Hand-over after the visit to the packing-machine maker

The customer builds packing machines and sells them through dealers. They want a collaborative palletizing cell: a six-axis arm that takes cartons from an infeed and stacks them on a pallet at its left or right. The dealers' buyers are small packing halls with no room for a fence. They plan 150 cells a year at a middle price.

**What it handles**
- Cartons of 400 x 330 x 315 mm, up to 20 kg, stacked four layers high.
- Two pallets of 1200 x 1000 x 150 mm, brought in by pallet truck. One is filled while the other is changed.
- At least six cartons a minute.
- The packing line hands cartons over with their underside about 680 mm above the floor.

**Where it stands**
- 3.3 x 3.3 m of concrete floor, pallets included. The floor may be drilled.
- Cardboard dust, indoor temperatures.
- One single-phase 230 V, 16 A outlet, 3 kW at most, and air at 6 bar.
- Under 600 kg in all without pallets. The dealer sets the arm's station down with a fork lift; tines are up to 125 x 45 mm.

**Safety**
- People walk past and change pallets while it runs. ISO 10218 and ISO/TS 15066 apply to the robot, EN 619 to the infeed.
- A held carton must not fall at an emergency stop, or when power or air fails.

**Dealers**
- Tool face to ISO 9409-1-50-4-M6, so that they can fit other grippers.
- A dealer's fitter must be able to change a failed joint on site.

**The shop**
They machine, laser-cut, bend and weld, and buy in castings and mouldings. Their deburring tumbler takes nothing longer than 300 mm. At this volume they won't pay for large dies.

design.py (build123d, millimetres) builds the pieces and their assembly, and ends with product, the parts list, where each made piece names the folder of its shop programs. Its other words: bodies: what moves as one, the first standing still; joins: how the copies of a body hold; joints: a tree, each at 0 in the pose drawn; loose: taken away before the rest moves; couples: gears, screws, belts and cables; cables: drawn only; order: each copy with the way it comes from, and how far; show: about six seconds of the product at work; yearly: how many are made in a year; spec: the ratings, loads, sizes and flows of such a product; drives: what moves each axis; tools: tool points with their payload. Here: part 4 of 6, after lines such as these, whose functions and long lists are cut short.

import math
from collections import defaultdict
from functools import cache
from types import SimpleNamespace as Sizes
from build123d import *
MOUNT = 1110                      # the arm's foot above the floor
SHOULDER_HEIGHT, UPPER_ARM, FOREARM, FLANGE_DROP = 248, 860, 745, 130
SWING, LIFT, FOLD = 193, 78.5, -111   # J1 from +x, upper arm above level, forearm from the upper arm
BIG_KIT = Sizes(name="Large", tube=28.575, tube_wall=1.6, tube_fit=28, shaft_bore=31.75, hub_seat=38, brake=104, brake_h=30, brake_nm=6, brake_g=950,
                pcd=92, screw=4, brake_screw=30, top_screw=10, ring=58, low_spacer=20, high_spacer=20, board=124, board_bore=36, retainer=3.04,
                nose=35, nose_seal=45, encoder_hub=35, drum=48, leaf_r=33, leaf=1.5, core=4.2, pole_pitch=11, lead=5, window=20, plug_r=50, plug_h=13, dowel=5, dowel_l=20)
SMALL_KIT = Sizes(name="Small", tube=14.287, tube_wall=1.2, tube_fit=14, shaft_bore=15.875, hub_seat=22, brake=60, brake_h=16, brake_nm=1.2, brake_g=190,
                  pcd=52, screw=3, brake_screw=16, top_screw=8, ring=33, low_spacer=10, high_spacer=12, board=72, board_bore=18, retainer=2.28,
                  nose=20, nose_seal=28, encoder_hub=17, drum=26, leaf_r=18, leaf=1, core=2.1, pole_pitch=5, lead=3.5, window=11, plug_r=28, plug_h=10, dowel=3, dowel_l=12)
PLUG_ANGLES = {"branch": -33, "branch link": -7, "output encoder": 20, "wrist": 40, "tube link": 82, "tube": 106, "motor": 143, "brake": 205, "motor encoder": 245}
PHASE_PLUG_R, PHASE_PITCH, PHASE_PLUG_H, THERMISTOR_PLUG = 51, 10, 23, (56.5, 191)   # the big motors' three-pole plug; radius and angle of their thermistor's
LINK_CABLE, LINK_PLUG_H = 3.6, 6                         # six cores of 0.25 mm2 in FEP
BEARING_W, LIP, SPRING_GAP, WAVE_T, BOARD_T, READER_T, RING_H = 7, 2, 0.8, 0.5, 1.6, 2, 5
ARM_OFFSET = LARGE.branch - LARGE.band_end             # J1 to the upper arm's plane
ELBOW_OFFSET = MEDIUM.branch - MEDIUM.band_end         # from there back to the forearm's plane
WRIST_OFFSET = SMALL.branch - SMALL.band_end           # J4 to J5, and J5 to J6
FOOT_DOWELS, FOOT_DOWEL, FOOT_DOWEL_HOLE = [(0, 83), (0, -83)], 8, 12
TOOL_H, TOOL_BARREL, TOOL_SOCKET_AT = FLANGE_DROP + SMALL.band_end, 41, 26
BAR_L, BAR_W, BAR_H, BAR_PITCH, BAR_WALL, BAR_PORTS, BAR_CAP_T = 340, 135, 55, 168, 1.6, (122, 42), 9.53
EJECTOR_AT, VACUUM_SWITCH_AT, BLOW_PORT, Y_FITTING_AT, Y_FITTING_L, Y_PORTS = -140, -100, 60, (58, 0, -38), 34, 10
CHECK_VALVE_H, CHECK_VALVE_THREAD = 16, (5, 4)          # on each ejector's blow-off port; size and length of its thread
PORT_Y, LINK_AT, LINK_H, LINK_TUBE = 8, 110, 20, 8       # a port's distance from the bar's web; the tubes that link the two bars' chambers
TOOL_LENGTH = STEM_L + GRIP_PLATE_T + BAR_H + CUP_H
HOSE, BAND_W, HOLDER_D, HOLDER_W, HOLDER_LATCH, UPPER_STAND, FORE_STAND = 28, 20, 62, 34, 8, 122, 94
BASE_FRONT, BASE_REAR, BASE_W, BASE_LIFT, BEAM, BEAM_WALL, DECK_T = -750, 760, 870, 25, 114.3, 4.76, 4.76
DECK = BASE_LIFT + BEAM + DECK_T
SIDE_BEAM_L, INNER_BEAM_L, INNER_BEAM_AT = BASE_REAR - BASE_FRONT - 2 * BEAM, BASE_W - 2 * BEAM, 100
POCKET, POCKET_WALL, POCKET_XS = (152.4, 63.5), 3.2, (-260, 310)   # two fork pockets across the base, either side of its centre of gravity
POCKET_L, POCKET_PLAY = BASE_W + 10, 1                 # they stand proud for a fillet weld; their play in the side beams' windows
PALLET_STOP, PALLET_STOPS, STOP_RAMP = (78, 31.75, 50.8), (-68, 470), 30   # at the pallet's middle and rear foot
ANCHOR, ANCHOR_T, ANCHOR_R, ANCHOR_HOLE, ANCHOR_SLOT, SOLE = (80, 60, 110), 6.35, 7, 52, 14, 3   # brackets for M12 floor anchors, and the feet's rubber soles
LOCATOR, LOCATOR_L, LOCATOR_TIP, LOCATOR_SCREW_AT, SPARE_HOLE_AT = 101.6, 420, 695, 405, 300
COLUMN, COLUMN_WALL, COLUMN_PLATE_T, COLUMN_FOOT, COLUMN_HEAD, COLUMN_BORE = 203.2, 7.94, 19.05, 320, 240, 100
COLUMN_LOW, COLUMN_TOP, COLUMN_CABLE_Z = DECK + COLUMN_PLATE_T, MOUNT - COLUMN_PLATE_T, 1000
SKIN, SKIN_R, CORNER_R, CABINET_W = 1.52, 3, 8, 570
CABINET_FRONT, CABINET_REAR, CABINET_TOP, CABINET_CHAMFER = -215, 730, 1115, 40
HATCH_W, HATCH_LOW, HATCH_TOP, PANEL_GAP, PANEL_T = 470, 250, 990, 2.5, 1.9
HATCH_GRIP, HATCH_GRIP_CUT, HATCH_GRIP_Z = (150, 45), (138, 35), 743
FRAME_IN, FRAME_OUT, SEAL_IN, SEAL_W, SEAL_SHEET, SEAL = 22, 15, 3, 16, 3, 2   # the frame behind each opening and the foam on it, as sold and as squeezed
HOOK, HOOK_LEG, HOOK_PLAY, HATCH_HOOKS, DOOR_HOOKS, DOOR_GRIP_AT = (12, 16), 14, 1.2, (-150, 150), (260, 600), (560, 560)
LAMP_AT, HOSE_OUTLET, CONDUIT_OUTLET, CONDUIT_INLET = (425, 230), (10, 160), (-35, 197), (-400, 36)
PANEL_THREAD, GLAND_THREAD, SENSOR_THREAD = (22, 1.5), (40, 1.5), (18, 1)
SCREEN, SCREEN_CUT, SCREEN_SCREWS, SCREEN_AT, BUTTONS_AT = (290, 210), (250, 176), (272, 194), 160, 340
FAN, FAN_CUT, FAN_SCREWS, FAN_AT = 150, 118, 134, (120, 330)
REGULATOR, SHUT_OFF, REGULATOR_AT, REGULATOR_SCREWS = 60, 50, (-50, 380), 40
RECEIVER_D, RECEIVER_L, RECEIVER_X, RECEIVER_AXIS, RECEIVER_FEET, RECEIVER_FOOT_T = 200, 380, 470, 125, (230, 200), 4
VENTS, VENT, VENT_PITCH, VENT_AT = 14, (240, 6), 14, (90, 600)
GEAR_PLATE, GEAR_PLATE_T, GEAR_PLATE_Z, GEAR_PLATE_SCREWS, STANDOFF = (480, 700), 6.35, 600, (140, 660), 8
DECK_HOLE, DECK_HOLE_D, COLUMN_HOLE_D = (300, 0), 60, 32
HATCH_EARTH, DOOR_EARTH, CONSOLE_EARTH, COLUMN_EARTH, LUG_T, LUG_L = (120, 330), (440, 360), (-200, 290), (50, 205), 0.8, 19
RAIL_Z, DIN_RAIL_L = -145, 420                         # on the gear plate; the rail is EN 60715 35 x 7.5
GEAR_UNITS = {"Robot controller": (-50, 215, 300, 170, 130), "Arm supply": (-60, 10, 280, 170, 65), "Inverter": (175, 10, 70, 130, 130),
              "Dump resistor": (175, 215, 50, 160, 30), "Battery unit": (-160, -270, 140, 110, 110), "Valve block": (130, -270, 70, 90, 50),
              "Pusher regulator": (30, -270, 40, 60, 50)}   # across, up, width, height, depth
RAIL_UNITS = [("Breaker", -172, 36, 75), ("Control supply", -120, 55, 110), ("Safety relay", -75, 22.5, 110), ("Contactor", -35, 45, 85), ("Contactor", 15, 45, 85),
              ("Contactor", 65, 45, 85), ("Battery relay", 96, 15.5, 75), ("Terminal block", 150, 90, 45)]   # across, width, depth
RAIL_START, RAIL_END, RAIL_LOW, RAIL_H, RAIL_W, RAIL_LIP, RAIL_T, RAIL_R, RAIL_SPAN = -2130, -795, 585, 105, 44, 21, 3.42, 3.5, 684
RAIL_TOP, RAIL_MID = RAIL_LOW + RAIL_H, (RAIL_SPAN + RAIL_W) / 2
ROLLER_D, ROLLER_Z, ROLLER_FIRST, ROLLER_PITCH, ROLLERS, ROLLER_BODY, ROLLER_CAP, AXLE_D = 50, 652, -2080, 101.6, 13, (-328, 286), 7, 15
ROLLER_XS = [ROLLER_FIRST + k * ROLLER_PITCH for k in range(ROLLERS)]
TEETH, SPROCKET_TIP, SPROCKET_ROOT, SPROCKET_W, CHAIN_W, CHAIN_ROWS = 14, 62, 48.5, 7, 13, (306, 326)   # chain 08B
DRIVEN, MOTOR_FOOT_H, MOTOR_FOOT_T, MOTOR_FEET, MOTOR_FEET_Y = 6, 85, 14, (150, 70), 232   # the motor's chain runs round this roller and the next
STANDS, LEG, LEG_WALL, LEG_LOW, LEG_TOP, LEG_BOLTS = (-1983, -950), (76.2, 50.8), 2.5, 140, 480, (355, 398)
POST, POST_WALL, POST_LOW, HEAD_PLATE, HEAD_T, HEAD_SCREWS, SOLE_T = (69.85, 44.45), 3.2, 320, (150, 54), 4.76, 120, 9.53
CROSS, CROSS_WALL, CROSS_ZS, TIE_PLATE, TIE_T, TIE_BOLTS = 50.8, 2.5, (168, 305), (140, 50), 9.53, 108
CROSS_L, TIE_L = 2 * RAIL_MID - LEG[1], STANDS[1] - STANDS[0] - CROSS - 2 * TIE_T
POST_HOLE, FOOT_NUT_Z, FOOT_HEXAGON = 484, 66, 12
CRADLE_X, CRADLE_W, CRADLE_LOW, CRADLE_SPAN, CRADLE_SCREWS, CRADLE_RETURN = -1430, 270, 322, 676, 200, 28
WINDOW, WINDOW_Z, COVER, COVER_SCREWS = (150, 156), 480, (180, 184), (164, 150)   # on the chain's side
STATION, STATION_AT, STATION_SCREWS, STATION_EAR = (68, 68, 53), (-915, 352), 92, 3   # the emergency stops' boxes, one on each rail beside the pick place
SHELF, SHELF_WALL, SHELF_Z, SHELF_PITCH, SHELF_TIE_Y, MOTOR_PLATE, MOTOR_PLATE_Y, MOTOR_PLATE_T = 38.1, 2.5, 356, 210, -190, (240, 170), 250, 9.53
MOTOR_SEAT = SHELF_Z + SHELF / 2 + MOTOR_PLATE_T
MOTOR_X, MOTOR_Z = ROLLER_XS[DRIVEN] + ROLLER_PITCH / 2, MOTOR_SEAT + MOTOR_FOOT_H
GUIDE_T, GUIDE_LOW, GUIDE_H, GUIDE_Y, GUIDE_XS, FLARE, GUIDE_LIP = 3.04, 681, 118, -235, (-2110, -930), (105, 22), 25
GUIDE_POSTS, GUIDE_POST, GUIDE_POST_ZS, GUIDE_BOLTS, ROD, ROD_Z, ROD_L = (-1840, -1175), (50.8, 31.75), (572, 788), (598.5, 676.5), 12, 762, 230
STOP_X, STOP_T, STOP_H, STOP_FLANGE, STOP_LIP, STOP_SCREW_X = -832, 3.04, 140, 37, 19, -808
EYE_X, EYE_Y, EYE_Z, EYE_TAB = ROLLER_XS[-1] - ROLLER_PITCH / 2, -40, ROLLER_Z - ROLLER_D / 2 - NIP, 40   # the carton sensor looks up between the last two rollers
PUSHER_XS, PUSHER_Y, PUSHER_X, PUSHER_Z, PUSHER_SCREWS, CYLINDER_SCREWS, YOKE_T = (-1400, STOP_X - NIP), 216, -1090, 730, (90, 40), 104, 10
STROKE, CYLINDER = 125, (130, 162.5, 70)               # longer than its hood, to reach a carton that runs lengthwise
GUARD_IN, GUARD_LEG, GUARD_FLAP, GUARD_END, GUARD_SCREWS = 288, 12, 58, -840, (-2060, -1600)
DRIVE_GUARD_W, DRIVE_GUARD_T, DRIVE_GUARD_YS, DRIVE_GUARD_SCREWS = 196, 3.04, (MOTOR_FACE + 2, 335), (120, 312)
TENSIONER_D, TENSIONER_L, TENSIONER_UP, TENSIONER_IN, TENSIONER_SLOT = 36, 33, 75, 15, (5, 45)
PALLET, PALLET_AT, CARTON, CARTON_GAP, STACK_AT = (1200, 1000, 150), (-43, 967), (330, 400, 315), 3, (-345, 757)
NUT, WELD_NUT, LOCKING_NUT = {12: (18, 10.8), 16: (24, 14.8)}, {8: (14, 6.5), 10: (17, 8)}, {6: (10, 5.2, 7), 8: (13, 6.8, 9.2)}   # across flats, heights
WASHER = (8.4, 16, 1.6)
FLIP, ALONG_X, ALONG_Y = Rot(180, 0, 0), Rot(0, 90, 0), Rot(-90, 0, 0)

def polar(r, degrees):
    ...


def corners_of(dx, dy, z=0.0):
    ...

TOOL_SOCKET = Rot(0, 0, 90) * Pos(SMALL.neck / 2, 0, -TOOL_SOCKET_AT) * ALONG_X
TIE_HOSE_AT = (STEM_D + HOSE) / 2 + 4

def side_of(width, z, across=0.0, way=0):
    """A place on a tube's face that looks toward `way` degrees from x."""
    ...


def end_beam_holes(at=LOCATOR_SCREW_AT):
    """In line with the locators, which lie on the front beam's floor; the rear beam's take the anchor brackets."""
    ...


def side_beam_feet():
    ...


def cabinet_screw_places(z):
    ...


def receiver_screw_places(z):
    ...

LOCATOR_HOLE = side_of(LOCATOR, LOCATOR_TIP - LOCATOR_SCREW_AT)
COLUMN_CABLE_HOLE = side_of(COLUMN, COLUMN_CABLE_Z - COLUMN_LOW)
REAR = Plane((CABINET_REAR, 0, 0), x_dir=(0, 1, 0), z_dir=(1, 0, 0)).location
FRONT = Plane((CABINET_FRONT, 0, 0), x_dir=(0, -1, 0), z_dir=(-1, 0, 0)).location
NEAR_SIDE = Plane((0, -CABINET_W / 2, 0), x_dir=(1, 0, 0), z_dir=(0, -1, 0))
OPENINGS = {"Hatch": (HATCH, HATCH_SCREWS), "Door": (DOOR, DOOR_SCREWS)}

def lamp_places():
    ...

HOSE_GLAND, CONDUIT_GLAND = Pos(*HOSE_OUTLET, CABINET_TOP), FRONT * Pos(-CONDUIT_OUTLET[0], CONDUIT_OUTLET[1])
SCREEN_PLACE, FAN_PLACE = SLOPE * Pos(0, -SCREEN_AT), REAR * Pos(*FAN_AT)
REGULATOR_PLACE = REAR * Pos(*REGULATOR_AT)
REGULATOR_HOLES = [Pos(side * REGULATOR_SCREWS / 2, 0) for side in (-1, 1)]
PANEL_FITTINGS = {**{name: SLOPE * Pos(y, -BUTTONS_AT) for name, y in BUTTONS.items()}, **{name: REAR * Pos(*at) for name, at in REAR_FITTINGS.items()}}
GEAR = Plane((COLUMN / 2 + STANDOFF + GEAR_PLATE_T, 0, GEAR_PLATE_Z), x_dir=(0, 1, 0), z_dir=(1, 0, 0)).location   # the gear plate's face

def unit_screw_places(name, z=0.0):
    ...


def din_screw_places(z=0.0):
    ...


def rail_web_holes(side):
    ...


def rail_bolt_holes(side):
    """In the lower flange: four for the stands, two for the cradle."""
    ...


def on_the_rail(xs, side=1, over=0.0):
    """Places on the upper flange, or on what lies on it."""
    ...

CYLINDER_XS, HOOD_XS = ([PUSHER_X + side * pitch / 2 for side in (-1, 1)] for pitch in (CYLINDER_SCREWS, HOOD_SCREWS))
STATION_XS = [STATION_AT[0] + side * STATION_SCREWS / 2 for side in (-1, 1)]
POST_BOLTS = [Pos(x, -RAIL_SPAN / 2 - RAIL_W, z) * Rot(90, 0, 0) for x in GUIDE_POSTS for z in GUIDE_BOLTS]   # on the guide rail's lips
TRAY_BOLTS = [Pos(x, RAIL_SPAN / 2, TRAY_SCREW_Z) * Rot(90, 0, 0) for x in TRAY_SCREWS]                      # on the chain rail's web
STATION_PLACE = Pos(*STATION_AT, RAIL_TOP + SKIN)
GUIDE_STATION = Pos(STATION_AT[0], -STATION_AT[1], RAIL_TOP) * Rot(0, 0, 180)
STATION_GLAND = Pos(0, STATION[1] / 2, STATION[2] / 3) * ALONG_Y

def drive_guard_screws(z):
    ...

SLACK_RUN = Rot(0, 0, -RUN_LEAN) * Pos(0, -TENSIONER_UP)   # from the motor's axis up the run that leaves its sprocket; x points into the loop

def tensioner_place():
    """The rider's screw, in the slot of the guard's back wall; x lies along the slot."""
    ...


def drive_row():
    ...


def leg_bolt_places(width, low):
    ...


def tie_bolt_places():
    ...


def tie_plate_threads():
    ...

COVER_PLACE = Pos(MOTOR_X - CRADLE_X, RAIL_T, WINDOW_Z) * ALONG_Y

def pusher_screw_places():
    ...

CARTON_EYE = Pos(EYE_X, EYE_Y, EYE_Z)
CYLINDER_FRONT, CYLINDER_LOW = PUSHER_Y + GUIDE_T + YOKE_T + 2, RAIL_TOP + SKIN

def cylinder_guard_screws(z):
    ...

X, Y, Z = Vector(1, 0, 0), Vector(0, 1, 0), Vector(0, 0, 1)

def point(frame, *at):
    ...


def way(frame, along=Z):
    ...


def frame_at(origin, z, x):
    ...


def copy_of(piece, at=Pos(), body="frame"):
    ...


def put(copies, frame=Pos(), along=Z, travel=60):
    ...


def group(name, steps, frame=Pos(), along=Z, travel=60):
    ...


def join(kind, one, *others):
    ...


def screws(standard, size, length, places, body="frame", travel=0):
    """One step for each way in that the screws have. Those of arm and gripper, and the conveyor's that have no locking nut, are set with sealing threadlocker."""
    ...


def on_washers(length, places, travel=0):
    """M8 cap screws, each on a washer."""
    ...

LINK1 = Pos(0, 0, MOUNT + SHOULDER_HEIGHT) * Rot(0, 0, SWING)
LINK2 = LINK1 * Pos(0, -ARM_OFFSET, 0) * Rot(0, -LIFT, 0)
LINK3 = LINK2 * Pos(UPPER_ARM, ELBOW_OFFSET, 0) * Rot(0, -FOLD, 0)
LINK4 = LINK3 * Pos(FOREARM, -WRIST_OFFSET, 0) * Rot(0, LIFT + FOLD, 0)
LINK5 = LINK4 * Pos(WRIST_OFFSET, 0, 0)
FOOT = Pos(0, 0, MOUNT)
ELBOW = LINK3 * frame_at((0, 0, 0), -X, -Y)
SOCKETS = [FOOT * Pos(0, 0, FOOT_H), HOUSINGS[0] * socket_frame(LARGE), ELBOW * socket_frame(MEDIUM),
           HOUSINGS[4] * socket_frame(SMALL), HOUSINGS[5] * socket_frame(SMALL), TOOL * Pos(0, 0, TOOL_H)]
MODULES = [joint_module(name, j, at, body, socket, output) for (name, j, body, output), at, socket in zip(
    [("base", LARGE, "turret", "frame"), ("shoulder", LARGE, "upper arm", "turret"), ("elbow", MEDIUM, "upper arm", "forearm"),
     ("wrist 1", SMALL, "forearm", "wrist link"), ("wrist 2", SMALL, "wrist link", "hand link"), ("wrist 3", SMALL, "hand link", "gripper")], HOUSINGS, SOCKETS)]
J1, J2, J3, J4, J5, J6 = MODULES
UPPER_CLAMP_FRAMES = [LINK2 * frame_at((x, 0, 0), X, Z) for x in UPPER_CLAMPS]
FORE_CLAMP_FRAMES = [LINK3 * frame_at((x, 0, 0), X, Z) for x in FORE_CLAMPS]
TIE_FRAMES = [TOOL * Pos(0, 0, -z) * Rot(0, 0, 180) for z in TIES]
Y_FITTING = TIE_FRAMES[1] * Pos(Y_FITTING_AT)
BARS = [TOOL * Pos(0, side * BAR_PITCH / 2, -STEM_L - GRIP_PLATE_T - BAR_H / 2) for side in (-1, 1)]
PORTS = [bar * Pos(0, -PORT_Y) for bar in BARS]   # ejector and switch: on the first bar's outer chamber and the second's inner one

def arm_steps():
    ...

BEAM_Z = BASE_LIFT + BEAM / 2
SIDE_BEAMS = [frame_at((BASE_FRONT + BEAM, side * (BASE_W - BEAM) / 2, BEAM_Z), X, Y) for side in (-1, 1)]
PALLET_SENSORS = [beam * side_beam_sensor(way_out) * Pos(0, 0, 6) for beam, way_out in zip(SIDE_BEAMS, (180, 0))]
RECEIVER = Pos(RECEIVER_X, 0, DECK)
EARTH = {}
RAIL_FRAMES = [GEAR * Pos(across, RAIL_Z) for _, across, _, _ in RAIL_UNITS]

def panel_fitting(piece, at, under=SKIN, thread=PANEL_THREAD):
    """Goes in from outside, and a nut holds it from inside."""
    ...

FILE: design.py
def earth_point(host, at):
    """A stud of its own, masked from the coat, with the ring terminal and its nut."""
    join("weld", stud := copy_of("Earth stud", at), host)
    EARTH[host] = at * Pos(LUG_L, 0, LUG_T + 3)
    return [put(c, at, Z, 14) for c in (stud, copy_of("Earth lug", at * Pos(0, 0, LUG_T)), copy_of("Locking nut M6", at * Pos(0, 0, 2 * LUG_T)))]


def base_steps():
    sides = [copy_of("Side beam", at) for at in SIDE_BEAMS]
    end_frames = [frame_at((x, way_ * BASE_W / 2, BEAM_Z), -way_ * Y, -way_ * X) for x, way_ in ((BASE_FRONT + BEAM / 2, 1), (BASE_REAR - BEAM / 2, -1))]
    ends = [copy_of("End beam", at) for at in end_frames]
    inner = [copy_of("Inner beam", frame_at((side * INNER_BEAM_AT, -INNER_BEAM_L / 2, BEAM_Z), Y, X)) for side in (-1, 1)]
    pockets = [copy_of("Fork pocket", frame_at((x, -POCKET_L / 2, BEAM_Z), Y, X)) for x in POCKET_XS]
    deck, foot = copy_of("Deck", Pos(0, 0, DECK - DECK_T)), copy_of("Column foot", Pos(0, 0, DECK))
    column, head = copy_of("Column", Pos(0, 0, COLUMN_LOW)), copy_of("Column head", Pos(0, 0, COLUMN_TOP))
    cable_hole = Pos(0, 0, COLUMN_LOW) * COLUMN_CABLE_HOLE
    dowels = [copy_of("Foot dowel", FOOT * Pos(x, y, -10)) for x, y in FOOT_DOWELS]
    stops = [[copy_of("Pallet stop", frame_at((x, side * (BASE_W + PALLET_STOP[1]) / 2, BEAM_Z), side * Z, X)) for x in PALLET_STOPS] for side in (-1, 1)]
    nuts = [copy_of("Weld nut M8", p * FLIP) for p in cabinet_screw_places(DECK - DECK_T) + receiver_screw_places(DECK - DECK_T)]
    for side, its_stops in zip(sides, stops):
        join("weld", side, *ends, *inner, *pockets, *its_stops)   # MIG, as all the steelwork
    join("weld", deck, *sides, *ends, *inner, foot)
    for nut in nuts:
        join("weld", nut, deck)
    join("weld", column, foot, head)
    join("press", head, *dowels)
    steps = [put(ends[0]), put(sides, travel=130), put(inner, travel=130), put(ends[1], travel=130), put(pockets, along=Y, travel=POCKET_L), put(stops[0], along=-Y), put(stops[1], along=Y),
             *group("deck", [put(deck), put(nuts, along=-Z)]), put(foot), put(column), put(head), put(dowels, travel=20),
             *earth_point(column, side_of(COLUMN, COLUMN_EARTH[1], COLUMN_EARTH[0]) * Rot(0, 0, 90)),
             put(copy_of("Deck grommet", Pos(*DECK_HOLE, DECK))), put(copy_of("Column grommet", cable_hole), cable_hole)]
    for at in [Pos((beam * p).position.X, beam.position.Y) for beam in SIDE_BEAMS for p in side_beam_feet()]:
        steps += group(f"foot at {point(at, 0, 0, 0)}", [put([copy_of("Base foot", at), copy_of("Base foot sole", at)]), put(copy_of("Nut M12", at * Pos(0, 0, BASE_LIFT - NUT[12][1])), travel=40)], along=-Z, travel=30)
    for side, sensor, hole in zip((-1, 1), PALLET_SENSORS, end_beam_holes()[::-1]):
        at = frame_at((BASE_FRONT + BEAM_WALL + LOCATOR / 2, side * LOCATOR_TIP, BASE_LIFT + BEAM_WALL + LOCATOR / 2), -side * Y, -X)
        rear = frame_at((BASE_REAR - BEAM / 2, side * BASE_W / 2, BEAM_Z), side * Y, X)
        locator, plug, rear_plug = copy_of("Pallet locator", at), copy_of("Locator plug", at * FLIP), copy_of("Beam plug", rear)
        join("weld", locator, nut := copy_of("Weld nut M10", at * LOCATOR_HOLE * Pos(0, 0, -BEAM_WALL) * FLIP))
        join("press", locator, plug)
        join("press", ends[1], rear_plug)
        anchor_at = Pos(BASE_REAR, side * LOCATOR_SCREW_AT)
        anchor_screw = anchor_at * Pos(ANCHOR_T, 0, BASE_LIFT + BEAM_WALL + LOCATOR / 2) * ALONG_X
        join("weld", ends[1], anchor_nut := copy_of("Weld nut M10", anchor_screw * Pos(0, 0, -ANCHOR_T - BEAM_WALL) * FLIP))
        steps += [{"put": [anchor_nut], "path": [[-20, 0, 0], [0, side * 60, 0]]}, put(copy_of("Anchor bracket", anchor_at), along=X), *screws("ISO4762", 10, 20, [anchor_screw]),
                  *group(f"{locator} with its nut", [put(locator), put(nut, at, Z, 150)], at, -Z, 200), put(plug, at, -Z, 20), put(rear_plug, rear, Z, 20),
                  *screws("ISO4762", 10, 20, [end_frames[0] * hole]),
                  put(copy_of("Sensor gland", sensor * Pos(0, 0, -6 - BEAM) * FLIP), sensor, -Z, 20), put(copy_of("Pallet sensor", sensor), sensor, Z, 50),
                  put(copy_of("Lock nut M18", sensor * Pos(0, 0, -6)), sensor, Z, 20)]
    return steps + panel_fitting("Conduit gland", Pos(*CONDUIT_INLET, DECK), DECK_T, GLAND_THREAD)


def gear_steps():
    din = GEAR * Pos(0, RAIL_Z)
    steps = [put([copy_of("Standoff", GEAR * p) for p in corners_of(*GEAR_PLATE_SCREWS, -GEAR_PLATE_T - STANDOFF)], GEAR),
             put(copy_of("Gear plate", GEAR), GEAR), *screws("ISO4762", 8, 25, [GEAR * p for p in corners_of(*GEAR_PLATE_SCREWS)]),
             put(rail_copy := copy_of("DIN rail", din), GEAR), *screws("ISO7380", 5, 8, [din * p for p in din_screw_places(1)])]
    for name, sizes in GEAR_UNITS.items():
        at = GEAR * Pos(*sizes[:2])
        steps += [put(copy_of(name, at), GEAR), *screws("ISO7380", 5, 8, [at * p for p in unit_screw_places(name, 2)])]
    for (name, *_), at in zip(RAIL_UNITS, RAIL_FRAMES):
        join("snap", rail_copy, unit := copy_of(name, at))
        steps.append(put(unit, GEAR))
    return steps + [put(copy_of("Air receiver", RECEIVER)), *screws("ISO4762", 8, 16, receiver_screw_places(DECK + RECEIVER_FOOT_T)), put(copy_of("Roof gasket", FOOT))]


PANELS = [("Hatch", FRONT, 1), ("Door", NEAR_SIDE.location, 1), ("Door", Pos(0, CABINET_W - SKIN, 0) * NEAR_SIDE.location, -1)]
PANEL_PARTS = {"Hatch": (HATCH_HOOKS, HATCH_EARTH, (0, HATCH_GRIP_Z)), "Door": (DOOR_HOOKS, DOOR_EARTH, DOOR_GRIP_AT)}


def cabinet_steps():
    """The shell is welded and fitted out aside, and lowered over the pedestal."""
    front, near, far, console = (copy_of(piece) for piece in ("Cabinet front", "Near side", "Far side", "Console"))
    join("weld", front, near, far, console)
    join("weld", console, near, far)
    shell, panels = [], []
    for (piece, at, outward), wall in zip(PANELS, (front, near, far)):
        outside, (hooks_at, earth_at, grip_at) = at if outward > 0 else at * Pos(0, 0, -SKIN) * FLIP, PANEL_PARTS[piece]
        spot = lambda x, z, level: outside * Pos(x, outward * z, level)   # levels count from the wall's outer face
        layer = lambda low, thickness: at * Pos(0, 0, low + thickness if outward > 0 else -SKIN - low)
        places, inner = [spot(x, z, 0) * Rot(0, 0, outward * turn) for x, z, turn in OPENINGS[piece][1]], SEAL - SKIN
        frame, seal = copy_of(f"{piece} frame", layer(-2 * SKIN, SKIN)), copy_of(f"{piece} seal", layer(-SKIN, SEAL_SHEET))
        tabs = [copy_of("Panel tab", p * Pos(0, 0, -2 * SKIN)) for p in places]
        leaf, grip = copy_of(piece, layer(inner, PANEL_T)), copy_of("Hatch grip", spot(*grip_at, inner + PANEL_T))
        inward = Vector(way(outside, -Z))
        hooks = [copy_of("Panel hook", frame_at(spot(x, HATCH_LOW + FRAME_IN + 0.3, inner).position, inward.cross(Z), inward)) for x in hooks_at]
        join("weld", frame, wall, *tabs)
        join("glue", frame, seal)
        join("weld", leaf, *hooks)
        join("snap", leaf, grip)
        shell += group(f"{wall} with its frame", [put(wall), put(frame, outside, -Z, 20), put(tabs, outside, -Z, 20), put(seal, outside, Z, 20)], outside)
        panels += [{"group": f"{leaf} fitted out", "steps": [put(leaf), put(hooks, outside, -Z, 20), *earth_point(leaf, spot(*earth_at, inner) * FLIP), put(grip, outside, Z, 25)]},
                   {"put": [f"@{leaf} fitted out"], "path": [list(inward * (SEAL - SEAL_SHEET)), [0, 0, HOOK_LEG + 2], list(inward * -60)]},
                   *screws("ISO7380", 5, 12, [p * Pos(0, 0, inner + PANEL_T) for p in places])]
    filter_at = REAR * Pos(*VENT_AT, -SKIN) * FLIP
    join("glue", console, vent_filter := copy_of("Vent filter", filter_at))
    shell += [put(console, along=X, travel=300), put(vent_filter, filter_at), *earth_point(console, REAR * Pos(*CONSOLE_EARTH, -SKIN) * FLIP)]
    for name, at in PANEL_FITTINGS.items():
        shell += panel_fitting(name, at)
    for at in lamp_places():
        shell += [put(copy_of("Lamp base", at)), *panel_fitting("Dome lamp", at * Pos(0, 0, 9), SKIN + 9)]
    for piece, at, holes in (("Touch screen", SCREEN_PLACE, corners_of(*SCREEN_SCREWS)), ("Filter fan", FAN_PLACE, corners_of(FAN_SCREWS, FAN_SCREWS)), ("Air regulator", REGULATOR_PLACE, REGULATOR_HOLES)):
        shell += [put(copy_of(piece, at), at), *screws("ISO4762", 4, 8, [at * p * Pos(0, 0, -SKIN) * FLIP for p in holes])]
    shell += panel_fitting("Conduit gland", HOSE_GLAND, SKIN, GLAND_THREAD) + panel_fitting("Conduit gland", CONDUIT_GLAND, SKIN, GLAND_THREAD)
    steps = group("cabinet", shell, travel=MOUNT)
    for at in cabinet_screw_places(DECK + SKIN):   # in through a door or the hatch
        outward = math.copysign(80, at.position.Y)
        way_in = [[0, outward, 0]] if at.position.X > 0 else [[0, -outward, 0], [-80, 0, 0]]
        for copies in ([copy_of("Washer M8", at)], screws("ISO4762", 8, 16, [at * Pos(0, 0, WASHER[2])])[0]["put"]):
            steps.append({"put": copies, "path": [[0, 0, 200], *way_in]})
    return steps, panels


# ---------------------------------------------------------------- conveyor
MOTOR = Pos(MOTOR_X, 0, MOTOR_Z) * ALONG_Y
DRIVE_SIDE = Pos(CRADLE_X, CRADLE_SPAN / 2)
ROLLER_FRAMES = [Pos(x, 0, ROLLER_Z) * ALONG_Y for x in ROLLER_XS]
LOOP = ((0, 0), (ROLLER_PITCH, 0))
DRIVER = (ROLLER_PITCH / 2, ROLLER_Z - MOTOR_Z)
DRIVE_LOOP = (*LOOP, DRIVER, tuple(point(Pos(*DRIVER) * SLACK_RUN, TENSIONER_IN, 0)[:2]))
CHAINS = []


def stand_steps(x, outward):
    """One welded H frame, with its posts and feet. Its bolts face the conveyor's start."""
    lower, upper = (frame_at((x, -CROSS_L / 2, z), Y, holes) for z, holes in zip(CROSS_ZS, (outward * X, Z)))
    members = [copy_of("Lower cross member", lower), copy_of("Upper cross member", upper)]
    sleeves = [copy_of("Crush sleeve", lower * p * FLIP) for p in tie_bolt_places()]
    join("weld", members[0], *sleeves)
    frame, rest = [put(members), put(sleeves, along=outward * X)], []
    for side in (-1, 1):
        at, slack = Pos(x, side * RAIL_MID, 0), (LEG[0] - POST[0]) / 2 - LEG_WALL
        leg, sole = copy_of("Leg", at * Pos(0, 0, LEG_LOW)), copy_of("Leg sole", at * Pos(0, 0, LEG_LOW - SOLE_T))
        post, head = copy_of("Leg post", at * Pos(-slack, 0, POST_LOW)), copy_of("Post head", at * Pos(0, 0, RAIL_LOW - HEAD_T))
        join("weld", leg, sole, *members)
        bar = copy_of("Nut bar", at * frame_at((POST_WALL - POST[0] / 2 - slack, 0, sum(LEG_BOLTS) / 2), X, Y))
        join("weld", post, head, bar)
        frame += [put(leg, along=side * Y), put(sole, along=-Z)]
        rest += [*group(f"{post} with its head", [put(post), put(bar, along=-Z, travel=100), put(head)], travel=LEG_TOP - POST_LOW + 10),
                 *on_washers(20, [at * p for p in leg_bolt_places(LEG[0], 0)]),
                 *group(f"foot of {leg}", [put([copy_of("Conveyor foot", at), copy_of("Conveyor foot sole", at)]),
                                           *(put(copy_of("Nut M16", at * Pos(0, 0, z)), travel=120) for z in (FOOT_NUT_Z, LEG_LOW - SOLE_T - NUT[16][1]))], along=-Z)]
    return frame + rest


def rail_bolts(standard, size, length, places, under, *way_out):
    """Screws that clamp `under` of metal onto a rail, and their locking nuts, which come through the channel's open side."""
    steps = screws(standard, size, length, [p * Pos(0, 0, under) for p in places])
    for p in places:
        off_the_screw = [v * (length - under - RAIL_T + 2) for v in way(p, -Z)]
        to_the_middle, outward = [0, 0, RAIL_LOW + RAIL_H / 2 - p.position.Z - off_the_screw[2]], [0, math.copysign(RAIL_W, p.position.Y), 0]
        steps.append({"put": [copy_of(f"Locking nut M{size}", p * Pos(0, 0, -RAIL_T) * FLIP)], "path": [off_the_screw, to_the_middle, *way_out, outward]})
    return steps


def conveyor_steps():
    tie_at = frame_at((STANDS[0] + CROSS / 2 + TIE_T, 0, CROSS_ZS[0]), X, Y)
    tie, ends = copy_of("Tie beam", tie_at), [tie_at * Pos(0, 0, -TIE_T), tie_at * Pos(0, 0, TIE_L + TIE_T) * FLIP]
    plates = [copy_of("Tie plate", at) for at in ends]
    join("weld", tie, *plates)
    steps = [put(tie), *(put(c, at, -Z) for c, at in zip(plates, ends))]
    for x, outward, at in zip(STANDS, (-1, 1), ends):
        steps += [*group(f"stand at {x}", stand_steps(x, outward), along=outward * X), *on_washers(65, [at * p * Pos(0, 0, -TIE_T - CROSS) * FLIP for p in tie_plate_threads()])]
    # the cradle with its motor
    tubes = [copy_of("Shelf tube", frame_at((CRADLE_X + side * SHELF_PITCH / 2, -CRADLE_SPAN / 2, SHELF_Z), Y, X)) for side in (-1, 1)]
    sides = [copy_of("Drive side", DRIVE_SIDE), copy_of("Cradle side", Pos(CRADLE_X, -CRADLE_SPAN / 2) * Rot(0, 0, 180))]
    tensioner, cover = tensioner_place(), DRIVE_SIDE * COVER_PLACE
    brace = copy_of("Shelf tie", frame_at((CRADLE_X - (SHELF_PITCH - SHELF) / 2, SHELF_TIE_Y, SHELF_Z), X, Y))
    seat = copy_of("Motor plate", Pos(CRADLE_X, MOTOR_PLATE_Y, SHELF_Z + SHELF / 2))
    for tube in tubes:
        join("weld", tube, *sides, brace, seat)
    motor, wheel = [copy_of("Gear motor", MOTOR), copy_of("Motor shaft", MOTOR, "conveyor drive")], copy_of("Drive sprocket", MOTOR * Pos(0, 0, drive_row()), "conveyor drive")
    join("press", motor[1], wheel)
    feet = [Pos(MOTOR_X, MOTOR_FEET_Y) * p for p in corners_of(*MOTOR_FEET, MOTOR_SEAT + MOTOR_FOOT_T)]
    cradle = [put(tubes), put(brace), put(seat), put(sides[0], along=Y), put(sides[1], along=-Y), *earth_point(tubes[1], Pos(CRADLE_X + SHELF_PITCH / 2, SHELF_TIE_Y / 2, SHELF_Z + SHELF / 2)),
              *group("gear motor", [put(motor), put(copy_of("Drive guard"), along=Y), put(wheel, along=Y)], travel=250), *on_washers(25, feet, 250),
              *screws("ISO7380", 6, 10, drive_guard_screws(MOTOR_SEAT + DRIVE_GUARD_T), travel=250),
              put([copy_of("Chain tensioner", tensioner), copy_of("Tensioner bush", tensioner)], travel=150), *screws("ISO4762", 8, 50, [tensioner * Pos(0, 0, TENSIONER_L)], travel=120),
              *({"put": [copy_of(piece, tensioner * Pos(0, 0, -DRIVE_GUARD_T - under) * FLIP)], "path": [[0, -16, 0], [0, 0, 150]]} for piece, under in (("Washer M8", 0), ("Locking nut M8", WASHER[2])))]
    for side, piece in ((-1, "Guide rail"), (1, "Chain rail")):
        steps += [put(copy_of(piece)), *rail_bolts("ISO4762", 8, 20, rail_bolt_holes(side)[:4], HEAD_T)]
    tray_screws, *tray_nuts = rail_bolts("ISO7380", 6, 16, TRAY_BOLTS, SKIN)
    steps += group("cradle", cradle, along=-Z, travel=100)
    for side in (-1, 1):
        bolts, *nuts = rail_bolts("ISO4762", 8, 20, rail_bolt_holes(side)[4:], RAIL_T)
        steps += [{"put": bolts["put"], "path": [[0, 0, -22], [0, side * 80, 0]]}, *nuts]
    steps += [put(copy_of("Chain tray"), travel=110), {"put": tray_screws["put"], "path": [[0, -120, 0], [0, 0, 200]]}, *tray_nuts]
    for k, at in enumerate(ROLLER_FRAMES):
        steps.append(put([copy_of("Roller axle", at), copy_of("Roller", at, f"roller {k + 1}")], travel=100))
    steps += screws("ISO7380", 8, 16, [p * Pos(0, 0, -RAIL_T) * FLIP for side in (-1, 1) for p in rail_web_holes(side)])
    for k, at in enumerate(ROLLER_FRAMES[:-1]):
        CHAINS.append(copy_of("Drive chain" if k == DRIVEN else "Roller chain", at * Pos(0, 0, CHAIN_ROWS[k % 2])))
    join("weld", stop := copy_of("End stop"), nip_guard := copy_of("Nip guard"))   # spot welds
    join("weld", pusher := copy_of("Pusher plate", body="pusher"), lid := copy_of("Pusher lid", body="pusher"))
    steps += [{"put": CHAINS, "in_place": "wound"},   # the motor's chain is laid on, joined and tensioned through the drive side's window
              put(copy_of("Drive cover", cover), cover), *screws("ISO7380", 4, 8, [cover * p for p in corners_of(*COVER_SCREWS, SKIN)]),
              put(copy_of("Chain guard")), *rail_bolts("ISO7380", 8, 16, on_the_rail(GUARD_SCREWS), SKIN),
              put([copy_of("Stop station", STATION_PLACE), copy_of("Conveyor emergency stop", STATION_PLACE * Pos(0, 0, STATION[2]))]),
              *rail_bolts("ISO4762", 6, 20, on_the_rail(STATION_XS), SKIN + STATION_EAR),
              put([copy_of("Stop station", GUIDE_STATION), copy_of("Conveyor emergency stop", GUIDE_STATION * Pos(0, 0, STATION[2]))]),
              *rail_bolts("ISO4762", 6, 16, on_the_rail(STATION_XS, -1), STATION_EAR),
              *group("end stop", [put(stop), put(nip_guard, along=-Z), put(copy_of("Carton sensor", CARTON_EYE), along=-Z),
                                  put(copy_of("Lock nut M18", CARTON_EYE * Pos(0, 0, -STOP_T) * FLIP), along=-Z)], along=X, travel=150),
              *rail_bolts("ISO7380", 8, 20, [p for side in (-1, 1) for p in on_the_rail([STOP_SCREW_X], side)], STOP_T),
              *group("cylinder", [put([copy_of("Pusher cylinder"), copy_of("Pusher yoke", body="pusher")]), put(copy_of("Cylinder guard"), along=-Z),
                                  *screws("ISO7380", 5, 8, cylinder_guard_screws(CYLINDER_LOW - SKIN))], travel=90),
              *rail_bolts("ISO4762", 8, 90, on_the_rail(CYLINDER_XS), SKIN + CYLINDER[2]),
              put(copy_of("Cylinder hood"), travel=90), *rail_bolts("ISO7380", 8, 20, on_the_rail(HOOD_XS), 2 * SKIN),
              *group("pusher plate with its lid", [put(pusher), put(lid, along=Y)], along=-Y, travel=190), *screws("ISO10642", 4, 10, pusher_screw_places(), "pusher")]
    # the side guide, set by nuts on its studs
    inner, outer = -RAIL_SPAN / 2 - RAIL_W, -RAIL_SPAN / 2 - RAIL_W - GUIDE_POST[1]
    guide = copy_of("Side guide")
    studs = [copy_of("Guide stud", frame_at((x, GUIDE_Y - GUIDE_T, ROD_Z), -Y, X)) for x in GUIDE_POSTS]
    join("weld", guide, *studs)   # drawn-arc studs
    nuts = lambda y: put([copy_of(f"Nut M{ROD}", frame_at((x, y, ROD_Z), -Y, X)) for x in GUIDE_POSTS], along=-Y, travel=120)
    posts = [Pos(x, (inner + outer) / 2, GUIDE_POST_ZS[0]) for x in GUIDE_POSTS]
    return steps + [put([copy_of("Guide post", at) for at in posts], along=-Y), *rail_bolts("ISO4762", 6, 45, POST_BOLTS, GUIDE_POST[1], [GUIDE_POST[0], 0, 0]),
                    *group("side guide", [put(guide), put(studs, along=-Y), nuts(inner + NUT[ROD][1])], along=Y, travel=100), nuts(outer)]


PICK = Pos(STOP_X - CARTON[1] / 2 - 1, GUIDE_Y + CARTON[0] / 2 + 0.5, ROLLER_Z + ROLLER_D / 2) * Rot(0, 0, 90)


def carton_place(side, row, column, layer):
    return Pos(STACK_AT[0] + row * (CARTON[0] + CARTON_GAP), side * (STACK_AT[1] + column * (CARTON[1] + CARTON_GAP)), PALLET[2] + layer * CARTON[2])


def load_steps():
    steps, full = [], [(row, column) for row in range(3) for column in range(2)]
    for side, body, layers in ((-1, "near pallet", [full, full[4:]]), (1, "far pallet", [full, full, [(1, 0), *full[4:]]])):
        steps.append(put(pallet := copy_of("Pallet", Pos(PALLET_AT[0], side * PALLET_AT[1]), body), along=side * Y, travel=300))
        below = dict.fromkeys(full, pallet)
        for layer, spots in enumerate(layers):
            for spot in spots:
                join("rests", carton := copy_of("Carton", carton_place(side, *spot, layer), body), below[spot])
                below[spot] = carton
            steps.append(put([below[spot] for spot in spots], travel=20))
    return steps + [put(copy_of("Carton", PICK, "waiting carton"), travel=200)]


_shell, _panels = cabinet_steps()
ORDER = [*base_steps(), *gear_steps(), *_shell, *arm_steps(), *_panels, *group("conveyor", conveyor_steps(), along=-X, travel=200), *load_steps()]


# ================================================================ cables and hoses
def node(body, frame, at, along):
    return [body, point(frame, *at), way(frame, Vector(along).normalized())]


def backward(route):
    return [[body, at, [-v for v in along]] for body, at, along in route[::-1]]


def over_the_top(m, start, end, z):
    """A half circle under a joint's cap, up from `start` and down to `end`."""
    a, b = Vector(start), Vector(end)
    middle = (a + b) / 2
    return [node(m.body, m.at, (a.X, a.Y, z), Z), node(m.body, m.at, (middle.X, middle.Y, z + (b - a).length / 2), b - a), node(m.body, m.at, (b.X, b.Y, z), -Z)]


def plug(m, name):
    """Where a socket of the drive board is, and the height of its mouth."""
    return polar(m.j.kit.plug_r, PLUG_ANGLES[name]), m.j.board_z + BOARD_T + m.j.kit.plug_h


def strands(kit):
    """The harness between two boards, plus core, minus core and link cable: diameter, place across a bore, and angle at which it passes the board's rim."""
    side = kit.core / 2 + 0.1
    return [(kit.core, (-side, side + 0.4), 14), (kit.core, (side, side + 0.4), 20), (LINK_CABLE, (0, -1.5), 33)]


def strand_end(m, name, k, kit):
    """Where a strand leaves its plug on a board, and the height there."""
    if k == 2:
        return plug(m, f"{name} link")[0], m.j.board_z + BOARD_T + LINK_PLUG_H
    power = name if kit is m.j.kit else "wrist"
    at, z = plug(m, power)
    return tuple(Vector(at) + Vector(polar((k - 0.5) * kit.pole_pitch, PLUG_ANGLES[power] + 90)))[:2], z


def through_tube(m, k, kit):
    """From the board down the output tube."""
    (at, z), across = strand_end(m, "tube", k, kit), strands(kit)[k][1]
    return [node(m.body, m.at, (*at, z), Z), *over_the_top(m, at, across, m.j.tube_top), node(m.output, m.at, (*across, m.j.tube_low), -Z)]


def through_branch(m, k):
    """From the board past its rim and out of the branch."""
    j = m.j
    (at, z), (_, across, angle) = strand_end(m, "branch", k, j.kit), strands(j.kit)[k]
    rim, top, mouth = polar(j.kit.board / 2 + 4, angle), j.board_z + BOARD_T + j.kit.plug_h + 4, j.branch + j.spline_face - j.flange_web - j.band_end - 2
    return [node(m.body, m.at, (*at, z), Z), *over_the_top(m, at, rim, top), node(m.body, m.at, (*rim, j.barrel / 4 + 8), -Z), node(m.body, m.at, (mouth, *across), X)]


def harness():
    """Plugged at both ends, from the controller to the base joint and from board to board. Each plug passes its tube and grommet on its own."""
    routes, x, z = [], GEAR.position.X, COLUMN_CABLE_Z
    for k, ((big, (u, v), _), (small, (a, b), _)) in enumerate(zip(strands(BIG_KIT), strands(SMALL_KIT))):
        rise = fixed((x + 175, u, z - 57 + v, Z), (x + 120, u, z + v, -X), (50, u, z + v, -X), (v, u, z + 50, Z))
        elbow = [node("forearm", ELBOW, (50, a, b), -X), node("forearm", ELBOW, (-b, a, -50), -Z)]
        routes += [(big, [terminal("Robot controller", 39 + BIG_KIT.pole_pitch * k, 60), *rise, *backward(through_tube(J1, k, BIG_KIT))]),
                   (big, through_branch(J1, k) + backward(through_tube(J2, k, BIG_KIT))[1:]), (big, through_branch(J2, k) + backward(through_branch(J3, k))),
                   (small, [*through_tube(J3, k, SMALL_KIT), *elbow, *backward(through_branch(J4, k))]),
                   *((small, through_tube(m, k, SMALL_KIT)[:-1] + backward(through_branch(following, k))) for m, following in ((J4, J5), (J5, J6)))]
    return routes + [(LINK_CABLE, [*through_tube(J6, 2, SMALL_KIT), node("gripper", SOCKETS[5], (0, 0, 14 - TOOL_SOCKET_AT), -Z), node("gripper", SOCKETS[5], (0, 14, -TOOL_SOCKET_AT), Y),
                                   node("gripper", SOCKETS[5] * TOOL_SOCKET, (0, 0, -12), Z)])]


def phase_leads(m):
    """A big motor's three leads, side by side through the sleeve's window and past the heat plate to their poles."""
    j, d, top = m.j, m.j.kit.lead, m.j.board_z + BOARD_T + PHASE_PLUG_H
    r, z, rise, leads = j.stator / 2 - 3.5, j.stack_top + d / 2 + 1, j.kit.board / 2 + 14, []
    for k in (-1, 0, 1):
        y, pole = -k * (d + 0.2), (Rot(0, 0, PLUG_ANGLES["motor"]) * Pos(PHASE_PLUG_R, k * PHASE_PITCH)).position
        leads.append((d, [node(m.body, m.at, (-r, y, z), -X), node(m.body, m.at, (4 * d - rise, y, z), -X), node(m.body, m.at, (-rise, y, z + 4 * d), Z),
                          node(m.body, m.at, (-rise, y - d / 2, j.ledge), Z), *over_the_top(m, (-rise, y - d / 2), pole, top)]))
    return leads


def joint_leads(m):
    j, kit = m.j, m.j.kit
    if kit is BIG_KIT:
        thermistor = polar(*THERMISTOR_PLUG), j.board_z + BOARD_T + LINK_PLUG_H
        leads, winding = phase_leads(m), (thermistor, 1.6, j.stator / 2 - 3.5, j.stack_top + j.winding - 0.8, 180, kit.board / 2 + 5)
    else:
        leads, winding = [], (plug(m, "motor"), kit.lead, j.stator / 2 - 3.5, j.stack_top + j.winding - kit.lead / 2, 180, kit.board / 2 + 10)
    for (at, top), d, r, z, angle, rise in (winding, (plug(m, "brake"), 2, kit.brake / 2, j.pad + kit.brake_h / 2, PLUG_ANGLES["brake"], kit.board / 2 + 7),
                                            (plug(m, "motor encoder"), 1.2, kit.ring / 2 + 3, j.brake_top + 5, PLUG_ANGLES["motor encoder"], kit.board / 2 + 3)):
        bend = min(rise - r, 4 * d)
        leads.append((d, [node(m.body, m.at, (*polar(r, angle), z), polar(1, angle)), *([node(m.body, m.at, (*polar(rise - bend, angle), z), polar(1, angle))] if rise - bend > r + 1 else []),
                          node(m.body, m.at, (*polar(rise, angle), z + bend), Z), *over_the_top(m, polar(rise, angle), at, top)]))
    at, angle = plug(m, "output encoder")[0], PLUG_ANGLES["output encoder"]
    return leads + [(1.2, [*(node(m.body, m.at, (*polar(r, angle), j.reader_z + 1), polar(1, angle)) for r in (kit.drum / 2 + 1, kit.ring / 2 + 1)),
                           node(m.body, m.at, (*at, j.board_z + BOARD_T + 4), -Z)])]


def fixed(*rows):
    """Nodes of the standing part: x, y, z and a direction."""
    return [node("frame", Pos(), row[:3], row[3]) for row in rows]


def terminal(name, across=0, up=0, which=0):
    """A terminal on the face of a unit of the gear plate."""
    if name in GEAR_UNITS:
        return node("frame", GEAR, (GEAR_UNITS[name][0] + across, GEAR_UNITS[name][1] + up, GEAR_UNITS[name][4]), Z)
    _, at, _, depth = [unit for unit in RAIL_UNITS if unit[0] == name][which]
    return node("frame", GEAR, (at + across, RAIL_Z + up, depth * (0.7 if abs(up) > 24 else 1)), Z)


def rear_of(at, depth=30):
    return node("frame", at, (0, 0, -depth), -Z)


def patch(a, b):
    """A loop in front of the gear plate between two terminals."""
    one, other = Vector(a[1]), Vector(b[1])
    x, middle = GEAR.position.X + 135, (one + other) / 2
    across = Vector(0, other.Y - one.Y, other.Z - one.Z)
    return [a, *fixed((x, one.Y, one.Z, X), (x + min(across.length / 2, 90), middle.Y, middle.Z, across), (x, other.Y, other.Z, -X)), *backward([b])]


def to_gear(route, b):
    """From a fitting of the shell to a terminal."""
    return [*route, *fixed((GEAR.position.X + 140, b[1][1], b[1][2], -X)), *backward([b])]

def hose_route():
    """Held at the gland, the four holders and the two ties; the points of its free loops ride on the nearest link"""
    clamp = lambda body, at, stand: [node(body, at, (stand, 0, z), Z) for z in (-HOLDER_W / 2, HOLDER_W / 2)]
    return [node("frame", HOSE_GLAND, (0, 0, -40), Z), node("frame", HOSE_GLAND, (0, 0, 4), Z), node("turret", Pos(), (5, 255, 1205), Y), node("turret", Pos(), (-10, 420, 1200), Y),
            node("turret", LINK1, (-45, -520, -45), (-0.35, -0.1, 1)), node("turret", LINK1, (-115, -420, 55), (-0.2, 1, 0.2)),
            *(n for at in UPPER_CLAMP_FRAMES for n in clamp("upper arm", at, UPPER_STAND)),
            node("upper arm", LINK2, (UPPER_ARM + 110, -85, 85), (0.7, -0.3, -1)), node("forearm", LINK3, (25, -170, 135), (0.3, 1, 0)),
            *(n for at in FORE_CLAMP_FRAMES for n in clamp("forearm", at, FORE_STAND)),
            node("wrist link", LINK4, (135, 20, 218), (1, -0.5, 0.1)), node("hand link", LINK5, (222, -10, 25), -Z),
            node("gripper", TIE_FRAMES[0], (TIE_HOSE_AT + 70, 0, 105), (-1, 0, -0.9)), node("gripper", TIE_FRAMES[0], (TIE_HOSE_AT, 0, 4), -Z), node("gripper", TIE_FRAMES[1], (TIE_HOSE_AT, 0, -14), -Z)]


def cables():
    """Leads and air tubes that run inside the hose or the conduit are drawn up to its mouths"""
    hose_end = lambda y: node("gripper", TIE_FRAMES[1], (TIE_HOSE_AT, y, -14), -Z)
    inlet = Vector(*CONDUIT_INLET, DECK)
    gland_in, under_deck = node("frame", CONDUIT_GLAND, (0, 0, -20), Z), (inlet.X, inlet.Y, DECK - 30, -Z)
    front = GEAR.position.X + 200
    up_to_the_hose = lambda start, y: [start, *fixed((front, 215 + y, max(start[1][2] + 60, 520), Z), (front, 230 + y, 940, Z), (140, 200 + y, 1020, -X), (HOSE_OUTLET[0], HOSE_OUTLET[1] + y, CABINET_TOP - 40, Z))]
    down_to_the_conduit = lambda start, y: [start, *fixed((front - 10, y, 260, -Z), (front - 120, y, DECK + 60, -X), (-90, y, DECK + 60, -X), (-150, y / 2 - 18, CONDUIT_OUTLET[1] + 4, (0, -y, 0))), gland_in]
    mains, air = PANEL_FITTINGS["Mains gland"], PANEL_FITTINGS["Air inlet"]
    wiring = [(10, [*fixed((CABINET_REAR + 330, mains.position.Y, 5, -X)), node("frame", mains, (0, 0, 30), -Z), rear_of(mains), *fixed((CABINET_REAR - 130, -185, 430, Z)), *backward([rear_of(PANEL_FITTINGS["Main switch"])])]),
              (8, to_gear([rear_of(PANEL_FITTINGS["Main switch"])], terminal("Breaker", 0, 33))),
              (7, patch(terminal("Breaker", 8, -33), terminal("Arm supply", -110, -60))), (5, patch(terminal("Breaker", -8, -33), terminal("Control supply", 0, -33))),
              (9, patch(terminal("Arm supply", 110, -60), terminal("Contactor", 0, 33))), (9, patch(terminal("Contactor", 0, -33), terminal("Contactor", 0, -33, 1))),
              (9, patch(terminal("Contactor", 0, 33, 1), terminal("Robot controller", 110, -60))),
              (6, patch(terminal("Breaker", 0, -10), terminal("Contactor", 0, -33, 2))), (6, patch(terminal("Contactor", 0, 33, 2), terminal("Inverter", 0, 50))),
              (5, patch(terminal("Robot controller", 130, -20), terminal("Inverter", -20, 20))),
              (4, patch(terminal("Arm supply", -80, -60), terminal("Battery unit", -40, 40))), (4, patch(terminal("Battery unit", -10, 40), terminal("Battery relay", 0, -33))),
              (4, patch(terminal("Battery relay", 0, 33), terminal("Robot controller", -135, -30))), (3, patch(terminal("Control supply", -15, 10), terminal("Battery relay", 0, -12))),
              (4, patch(terminal("Battery unit", 30, 40), terminal("Safety relay", 5, -20))), (3, patch(terminal("Safety relay", -5, -20), terminal("Valve block", -25, 0))),
              *((4, to_gear([rear_of(PANEL_FITTINGS["Release button"] * Pos(x, 0))], end)) for x, end in ((-4, terminal("Robot controller", -135, 0)), (4, terminal("Battery relay", 0, 12)))),
              (4, to_gear([rear_of(PANEL_FITTINGS["Reset button"])], terminal("Safety relay", 0, 20))),
              (4, to_gear([node("frame", RECEIVER, (0, 0, RECEIVER_AXIS + RECEIVER_D / 2 + 40), Z)], terminal("Terminal block", 20, -10))),
              (5, patch(terminal("Robot controller", 130, 60), terminal("Dump resistor", 0, 60))), (4, patch(terminal("Control supply", 0, 33), terminal("Robot controller", -120, -60))),
              (3, patch(terminal("Control supply", 15, 10), terminal("Safety relay", 0, -33))), *((4, patch(terminal("Safety relay", 0, 33), terminal("Contactor", 12, -10, k))) for k in range(3)),
              (4, patch(terminal("Safety relay", 0, -10), terminal("Robot controller", -90, -60))), (5, up_to_the_hose(terminal("Robot controller", 20, 70), 0)),
              (6, patch(terminal("Robot controller", 80, -60), terminal("Terminal block", -30, 33))), (4, patch(terminal("Terminal block", -30, -33), terminal("Valve block", -20, 36))),
              (4, to_gear([rear_of(PANEL_FITTINGS["Emergency stop"])], terminal("Safety relay", 0, 10))),
              *((4, to_gear([rear_of(PANEL_FITTINGS[name])], terminal("Terminal block", -10 + 12 * k, 10))) for k, name in enumerate(("Start button", "Stop button"))),
              (6, to_gear([rear_of(SCREEN_PLACE, 36)], terminal("Robot controller", -60, 60))), (4, to_gear([rear_of(FAN_PLACE * Pos(0, 56), 45)], terminal("Terminal block", 30, -33))),
              *((4, to_gear([rear_of(at * Pos(0, 0, 9))], terminal("Robot controller", 120 * side, 45))) for side, at in zip((-1, 1), lamp_places()))]
    over_the_pocket = BEAM_Z + POCKET[1] / 2 + 5
    for side, at in zip((-1, 1), PALLET_SENSORS):   # under the deck to its hole
        under = fixed((DECK_HOLE[0] + 95, 170 * side, over_the_pocket, (-0.7, -side, 0)), (DECK_HOLE[0] + 10, 45 * side, over_the_pocket, (-0.3, -side, 0)))
        wiring.append((4, to_gear([rear_of(at, 46), rear_of(at, BEAM + 30), *under, *fixed((DECK_HOLE[0], 12 * side, DECK, Z), (DECK_HOLE[0] + 30, 120, 360, Z))], terminal("Terminal block", 10 * side, -33))))
    wiring += [(8, down_to_the_conduit(terminal("Inverter", 0, -50), 190)), (6, down_to_the_conduit(terminal("Terminal block", 20, 33), -190)),
               (4, down_to_the_conduit(terminal("Safety relay", 0, 0), -178)), (4, down_to_the_conduit(terminal("Safety relay", 6, 0), -166))]
    low = lambda y, d: fixed(under_deck, (inlet.X - 130, y, 40, (-1, 0, -0.3)), (BASE_FRONT + BEAM + 10, y, d / 2 + 3, -X), (BASE_FRONT - 30, y, d / 2 + 3, -X))
    through_the_stand = lambda y, d: low(y, d) + fixed((STANDS[1] + 90, y, 140, (-0.4, 0, 1)), (STANDS[1] - 20, y, 235, -X))
    wiring += [(8, [*through_the_stand(-60, 8), *fixed((CRADLE_X + 60, -60, 250, (-1, 0, 0.3)), (CRADLE_X + 10, -60, 330, Z), (MOTOR_X + 76, -20, MOTOR_Z - 60, (0.3, 0.4, 1)), (MOTOR_X + 76, 70, MOTOR_Z, Y))]),
               (5, [*low(-30, 5), *fixed((EYE_X + 40, EYE_Y + 5, 130, (-0.3, 0, 1)), (EYE_X, EYE_Y, EYE_Z - 110, Z)), *backward([rear_of(CARTON_EYE, 46)])]),
               (4, [*low(105, 4), *fixed((BASE_FRONT - 80, 225, 70, (0, 1, 0.6)), (BASE_FRONT - 100, 440, 400, Z), (STATION_AT[0], 440, RAIL_TOP - 30, Z)), node("frame", STATION_PLACE * STATION_GLAND, (0, 0, 14), -Z)]),
               (4, [*low(-90, 4), *fixed((BASE_FRONT - 80, -225, 70, (0, -1, 0.6)), (BASE_FRONT - 100, -440, 400, Z), (STATION_AT[0], -440, RAIL_TOP - 30, Z)), node("frame", GUIDE_STATION * STATION_GLAND, (0, 0, 14), -Z)])]
    to_the_pusher = lambda d, y, x: (d, [*low(y, d), *fixed((BASE_FRONT - 80, y + 120, 70, (0, 1, 0.6)), (BASE_FRONT - 110, 430, 400, Z), (PUSHER_X + x + 40, 440, PUSHER_Z - 60, (-0.6, 0, 1)), (PUSHER_X + x, CYLINDER_FRONT + CYLINDER[1], PUSHER_Z, -Y))])
    wiring.append(to_the_pusher(4, 90, 48))
    port = lambda side: node("frame", REGULATOR_PLACE, (side * ((REGULATOR + SHUT_OFF) / 2 + 10) - SHUT_OFF / 2, 0, REGULATOR / 2), -X)
    receiver_end = lambda side: node("frame", RECEIVER, (0, side * (RECEIVER_L / 2 + 10), RECEIVER_AXIS), Y)
    drain = fixed((DECK_HOLE[0] + 24, 0, DECK + 20, -X), (DECK_HOLE[0], 0, DECK - 4, -Z), (DECK_HOLE[0] - 28, 0, over_the_pocket, -X), (DECK_HOLE[0] - 70, 0, over_the_pocket, -X), (DECK_HOLE[0] - 110, 0, BEAM_Z - 20, -Z))
    tubing = [(10, [*fixed((CABINET_REAR + 330, 70, 5, -X), (CABINET_REAR + 70, 70, 260, Z)), port(1)]),
              (10, [port(-1), *fixed((CABINET_REAR + 55, air.position.Y - 60, 340, (0.6, 0, -1)), (CABINET_REAR + 85, air.position.Y - 20, 255, (0, 0.6, -1))), node("frame", air, (0, 0, 22), -Z)]),
              (10, [rear_of(air), *fixed((RECEIVER_X + 50, -250, DECK + RECEIVER_AXIS, -X)), receiver_end(-1)]),
              (10, to_gear([receiver_end(1), *fixed((RECEIVER_X - 50, 250, DECK + RECEIVER_AXIS, -X))], terminal("Valve block", -20, -36))),
              (6, [node("frame", RECEIVER, (-10, 0, RECEIVER_AXIS - RECEIVER_D / 2 - 5), -X), *drain]),
              *((6, patch(terminal("Valve block", -25, up), terminal("Pusher regulator", 0, up))) for up in (-18, 18)),
              *((8, up_to_the_hose(terminal("Valve block", 12 + 2 * y, 36), y)) for y in (-4.5, 4.5)), (6, up_to_the_hose(terminal("Valve block", 12, 18), 9)),
              *((6, down_to_the_conduit(terminal("Valve block", across, -36), 200 + across)) for across in (8, 22)), to_the_pusher(6, 60, -16), to_the_pusher(6, 75, 16)]
    lug = lambda host: node("frame", EARTH[host], (0, 0, 0), X)
    to_the_earth_terminals = [[rear_of(mains), *fixed((CABINET_REAR - 130, -100, 440, (-1, 1, 0.5)))], [lug("Console-1"), *fixed((CABINET_REAR - 50, -120, 330, (-0.5, 0, 1)), (CABINET_REAR - 160, -60, 450, (-1, 0.5, 0)))],
                              [lug("Column-1"), *fixed((150, 110, 200, X), (front - 20, 120, 330, Z))],
                              [lug("Hatch-1"), *fixed((-175, -180, 280, (0.5, 0, -1)), (-90, -170, 228, X), (front - 130, -170, 228, X), (front - 10, -60, 340, (0, 1, 1)))],
                              *([lug(f"Door-{k}"), *fixed((510, side * 235, 410, (0, -side, 1)))] for k, side in ((1, -1), (2, 1)))]
    earths = [*((4, to_gear(route, terminal("Terminal block", 40, 20 - 8 * k))) for k, route in enumerate(to_the_earth_terminals)), (4, down_to_the_conduit(terminal("Terminal block", 40, 33), -205)),
              (4, [*through_the_stand(-75, 4), *fixed((CRADLE_X + 280, -80, 250, -X), (CRADLE_X + 190, -90, 330, Z)), *backward([lug("Shelf tube-2")])])]
    conduit = [gland_in, node("frame", CONDUIT_GLAND, (0, 0, 5), Z), *fixed((inlet.X + 80, inlet.Y - 25, DECK + 85, (-1, 0.5, 0)), (inlet.X, inlet.Y, DECK + 5, -Z), under_deck)]
    feeds = [(8, [hose_end(side * 5), node("gripper", bar, (-85, -side * 25, BAR_H / 2 + 52), (-1, side * 0.6, -0.3)), node("gripper", bar, (EJECTOR_AT + 25, 0, BAR_H / 2 + 44), -X)]) for side, bar in zip((-1, 1), PORTS)]
    feeds += [(6, [node("gripper", TIE_FRAMES[1], (TIE_HOSE_AT, 0, -14), -Z), node("gripper", Y_FITTING, (0, 0, 0), X)]),
              *((4, [node("gripper", Y_FITTING, (Y_FITTING_L, -side * Y_PORTS / 2, 0), X), node("gripper", bar, (EJECTOR_AT + 10, -side * 32, BAR_H / 2 + BLOW_PORT + CHECK_VALVE_H + 22), (-0.4, side, 0)),
                     node("gripper", bar, (EJECTOR_AT, 0, BAR_H / 2 + BLOW_PORT + CHECK_VALVE_H), -Z)]) for side, bar in zip((-1, 1), PORTS))]
    link_top = BAR_H / 2 + LINK_H   # one tube links the outer chambers, and one below it the inner ones
    feeds += [(LINK_TUBE, [node("gripper", BARS[0], (LINK_AT, side * PORT_Y, link_top), Z), node("gripper", BARS[0], (LINK_AT, BAR_PITCH / 2, link_top + BAR_PITCH / 2 - side * PORT_Y), Y),
                           node("gripper", BARS[1], (LINK_AT, -side * PORT_Y, link_top), -Z)]) for side in (-1, 1)]
    signals = [(3, [hose_end(side * 9), node("gripper", bar, (VACUUM_SWITCH_AT + 25, -side * 20, BAR_H / 2 + 62), (-1, side * 0.7, -0.2)), node("gripper", bar, (VACUUM_SWITCH_AT, 0, BAR_H / 2 + 30), -Z)]) for side, bar in zip((-1, 1), PORTS)]
    kinds = [("black rubber", [*harness(), *(lead for m in MODULES for lead in joint_leads(m)), *wiring, *signals]), ("black plastic", [(HOSE, hose_route()), (HOSE, conduit)]),
             ("#7fb52c plastic", earths), ("#2a50c8 plastic", tubing), ("#d8d8d0 plastic", feeds)]
    return [{"d": d, "finish": finish, "through": route} for finish, routes in kinds for d, route in routes]


# ================================================================ the work cycle
def pose(at, turn):
    """Joint values that bring the cups to a point, with the gripper turned by `turn` from the conveyor's line."""
    side = ARM_OFFSET - ELBOW_OFFSET + WRIST_OFFSET
    radius = math.sqrt(at.X ** 2 + at.Y ** 2 - side ** 2)
    swing = math.degrees(math.atan2(at.Y, at.X) + math.atan2(side, radius)) % 360
    r, z = radius - WRIST_OFFSET, at.Z + TOOL_LENGTH + FLANGE_DROP - MOUNT - SHOULDER_HEIGHT
    fold = -math.acos((r * r + z * z - UPPER_ARM ** 2 - FOREARM ** 2) / (2 * UPPER_ARM * FOREARM))
    lift = math.degrees(math.atan2(z, r) - math.atan2(FOREARM * math.sin(fold), UPPER_ARM + FOREARM * math.cos(fold)))
    moves = {"base": swing - SWING, "shoulder": lift - LIFT, "elbow": math.degrees(fold) - FOLD, "wrist 2": 0, "wrist 3": turn - swing + SWING}
    return {name: round(value, 2) for name, value in {**moves, "wrist 1": -moves["shoulder"] - moves["elbow"]}.items()}
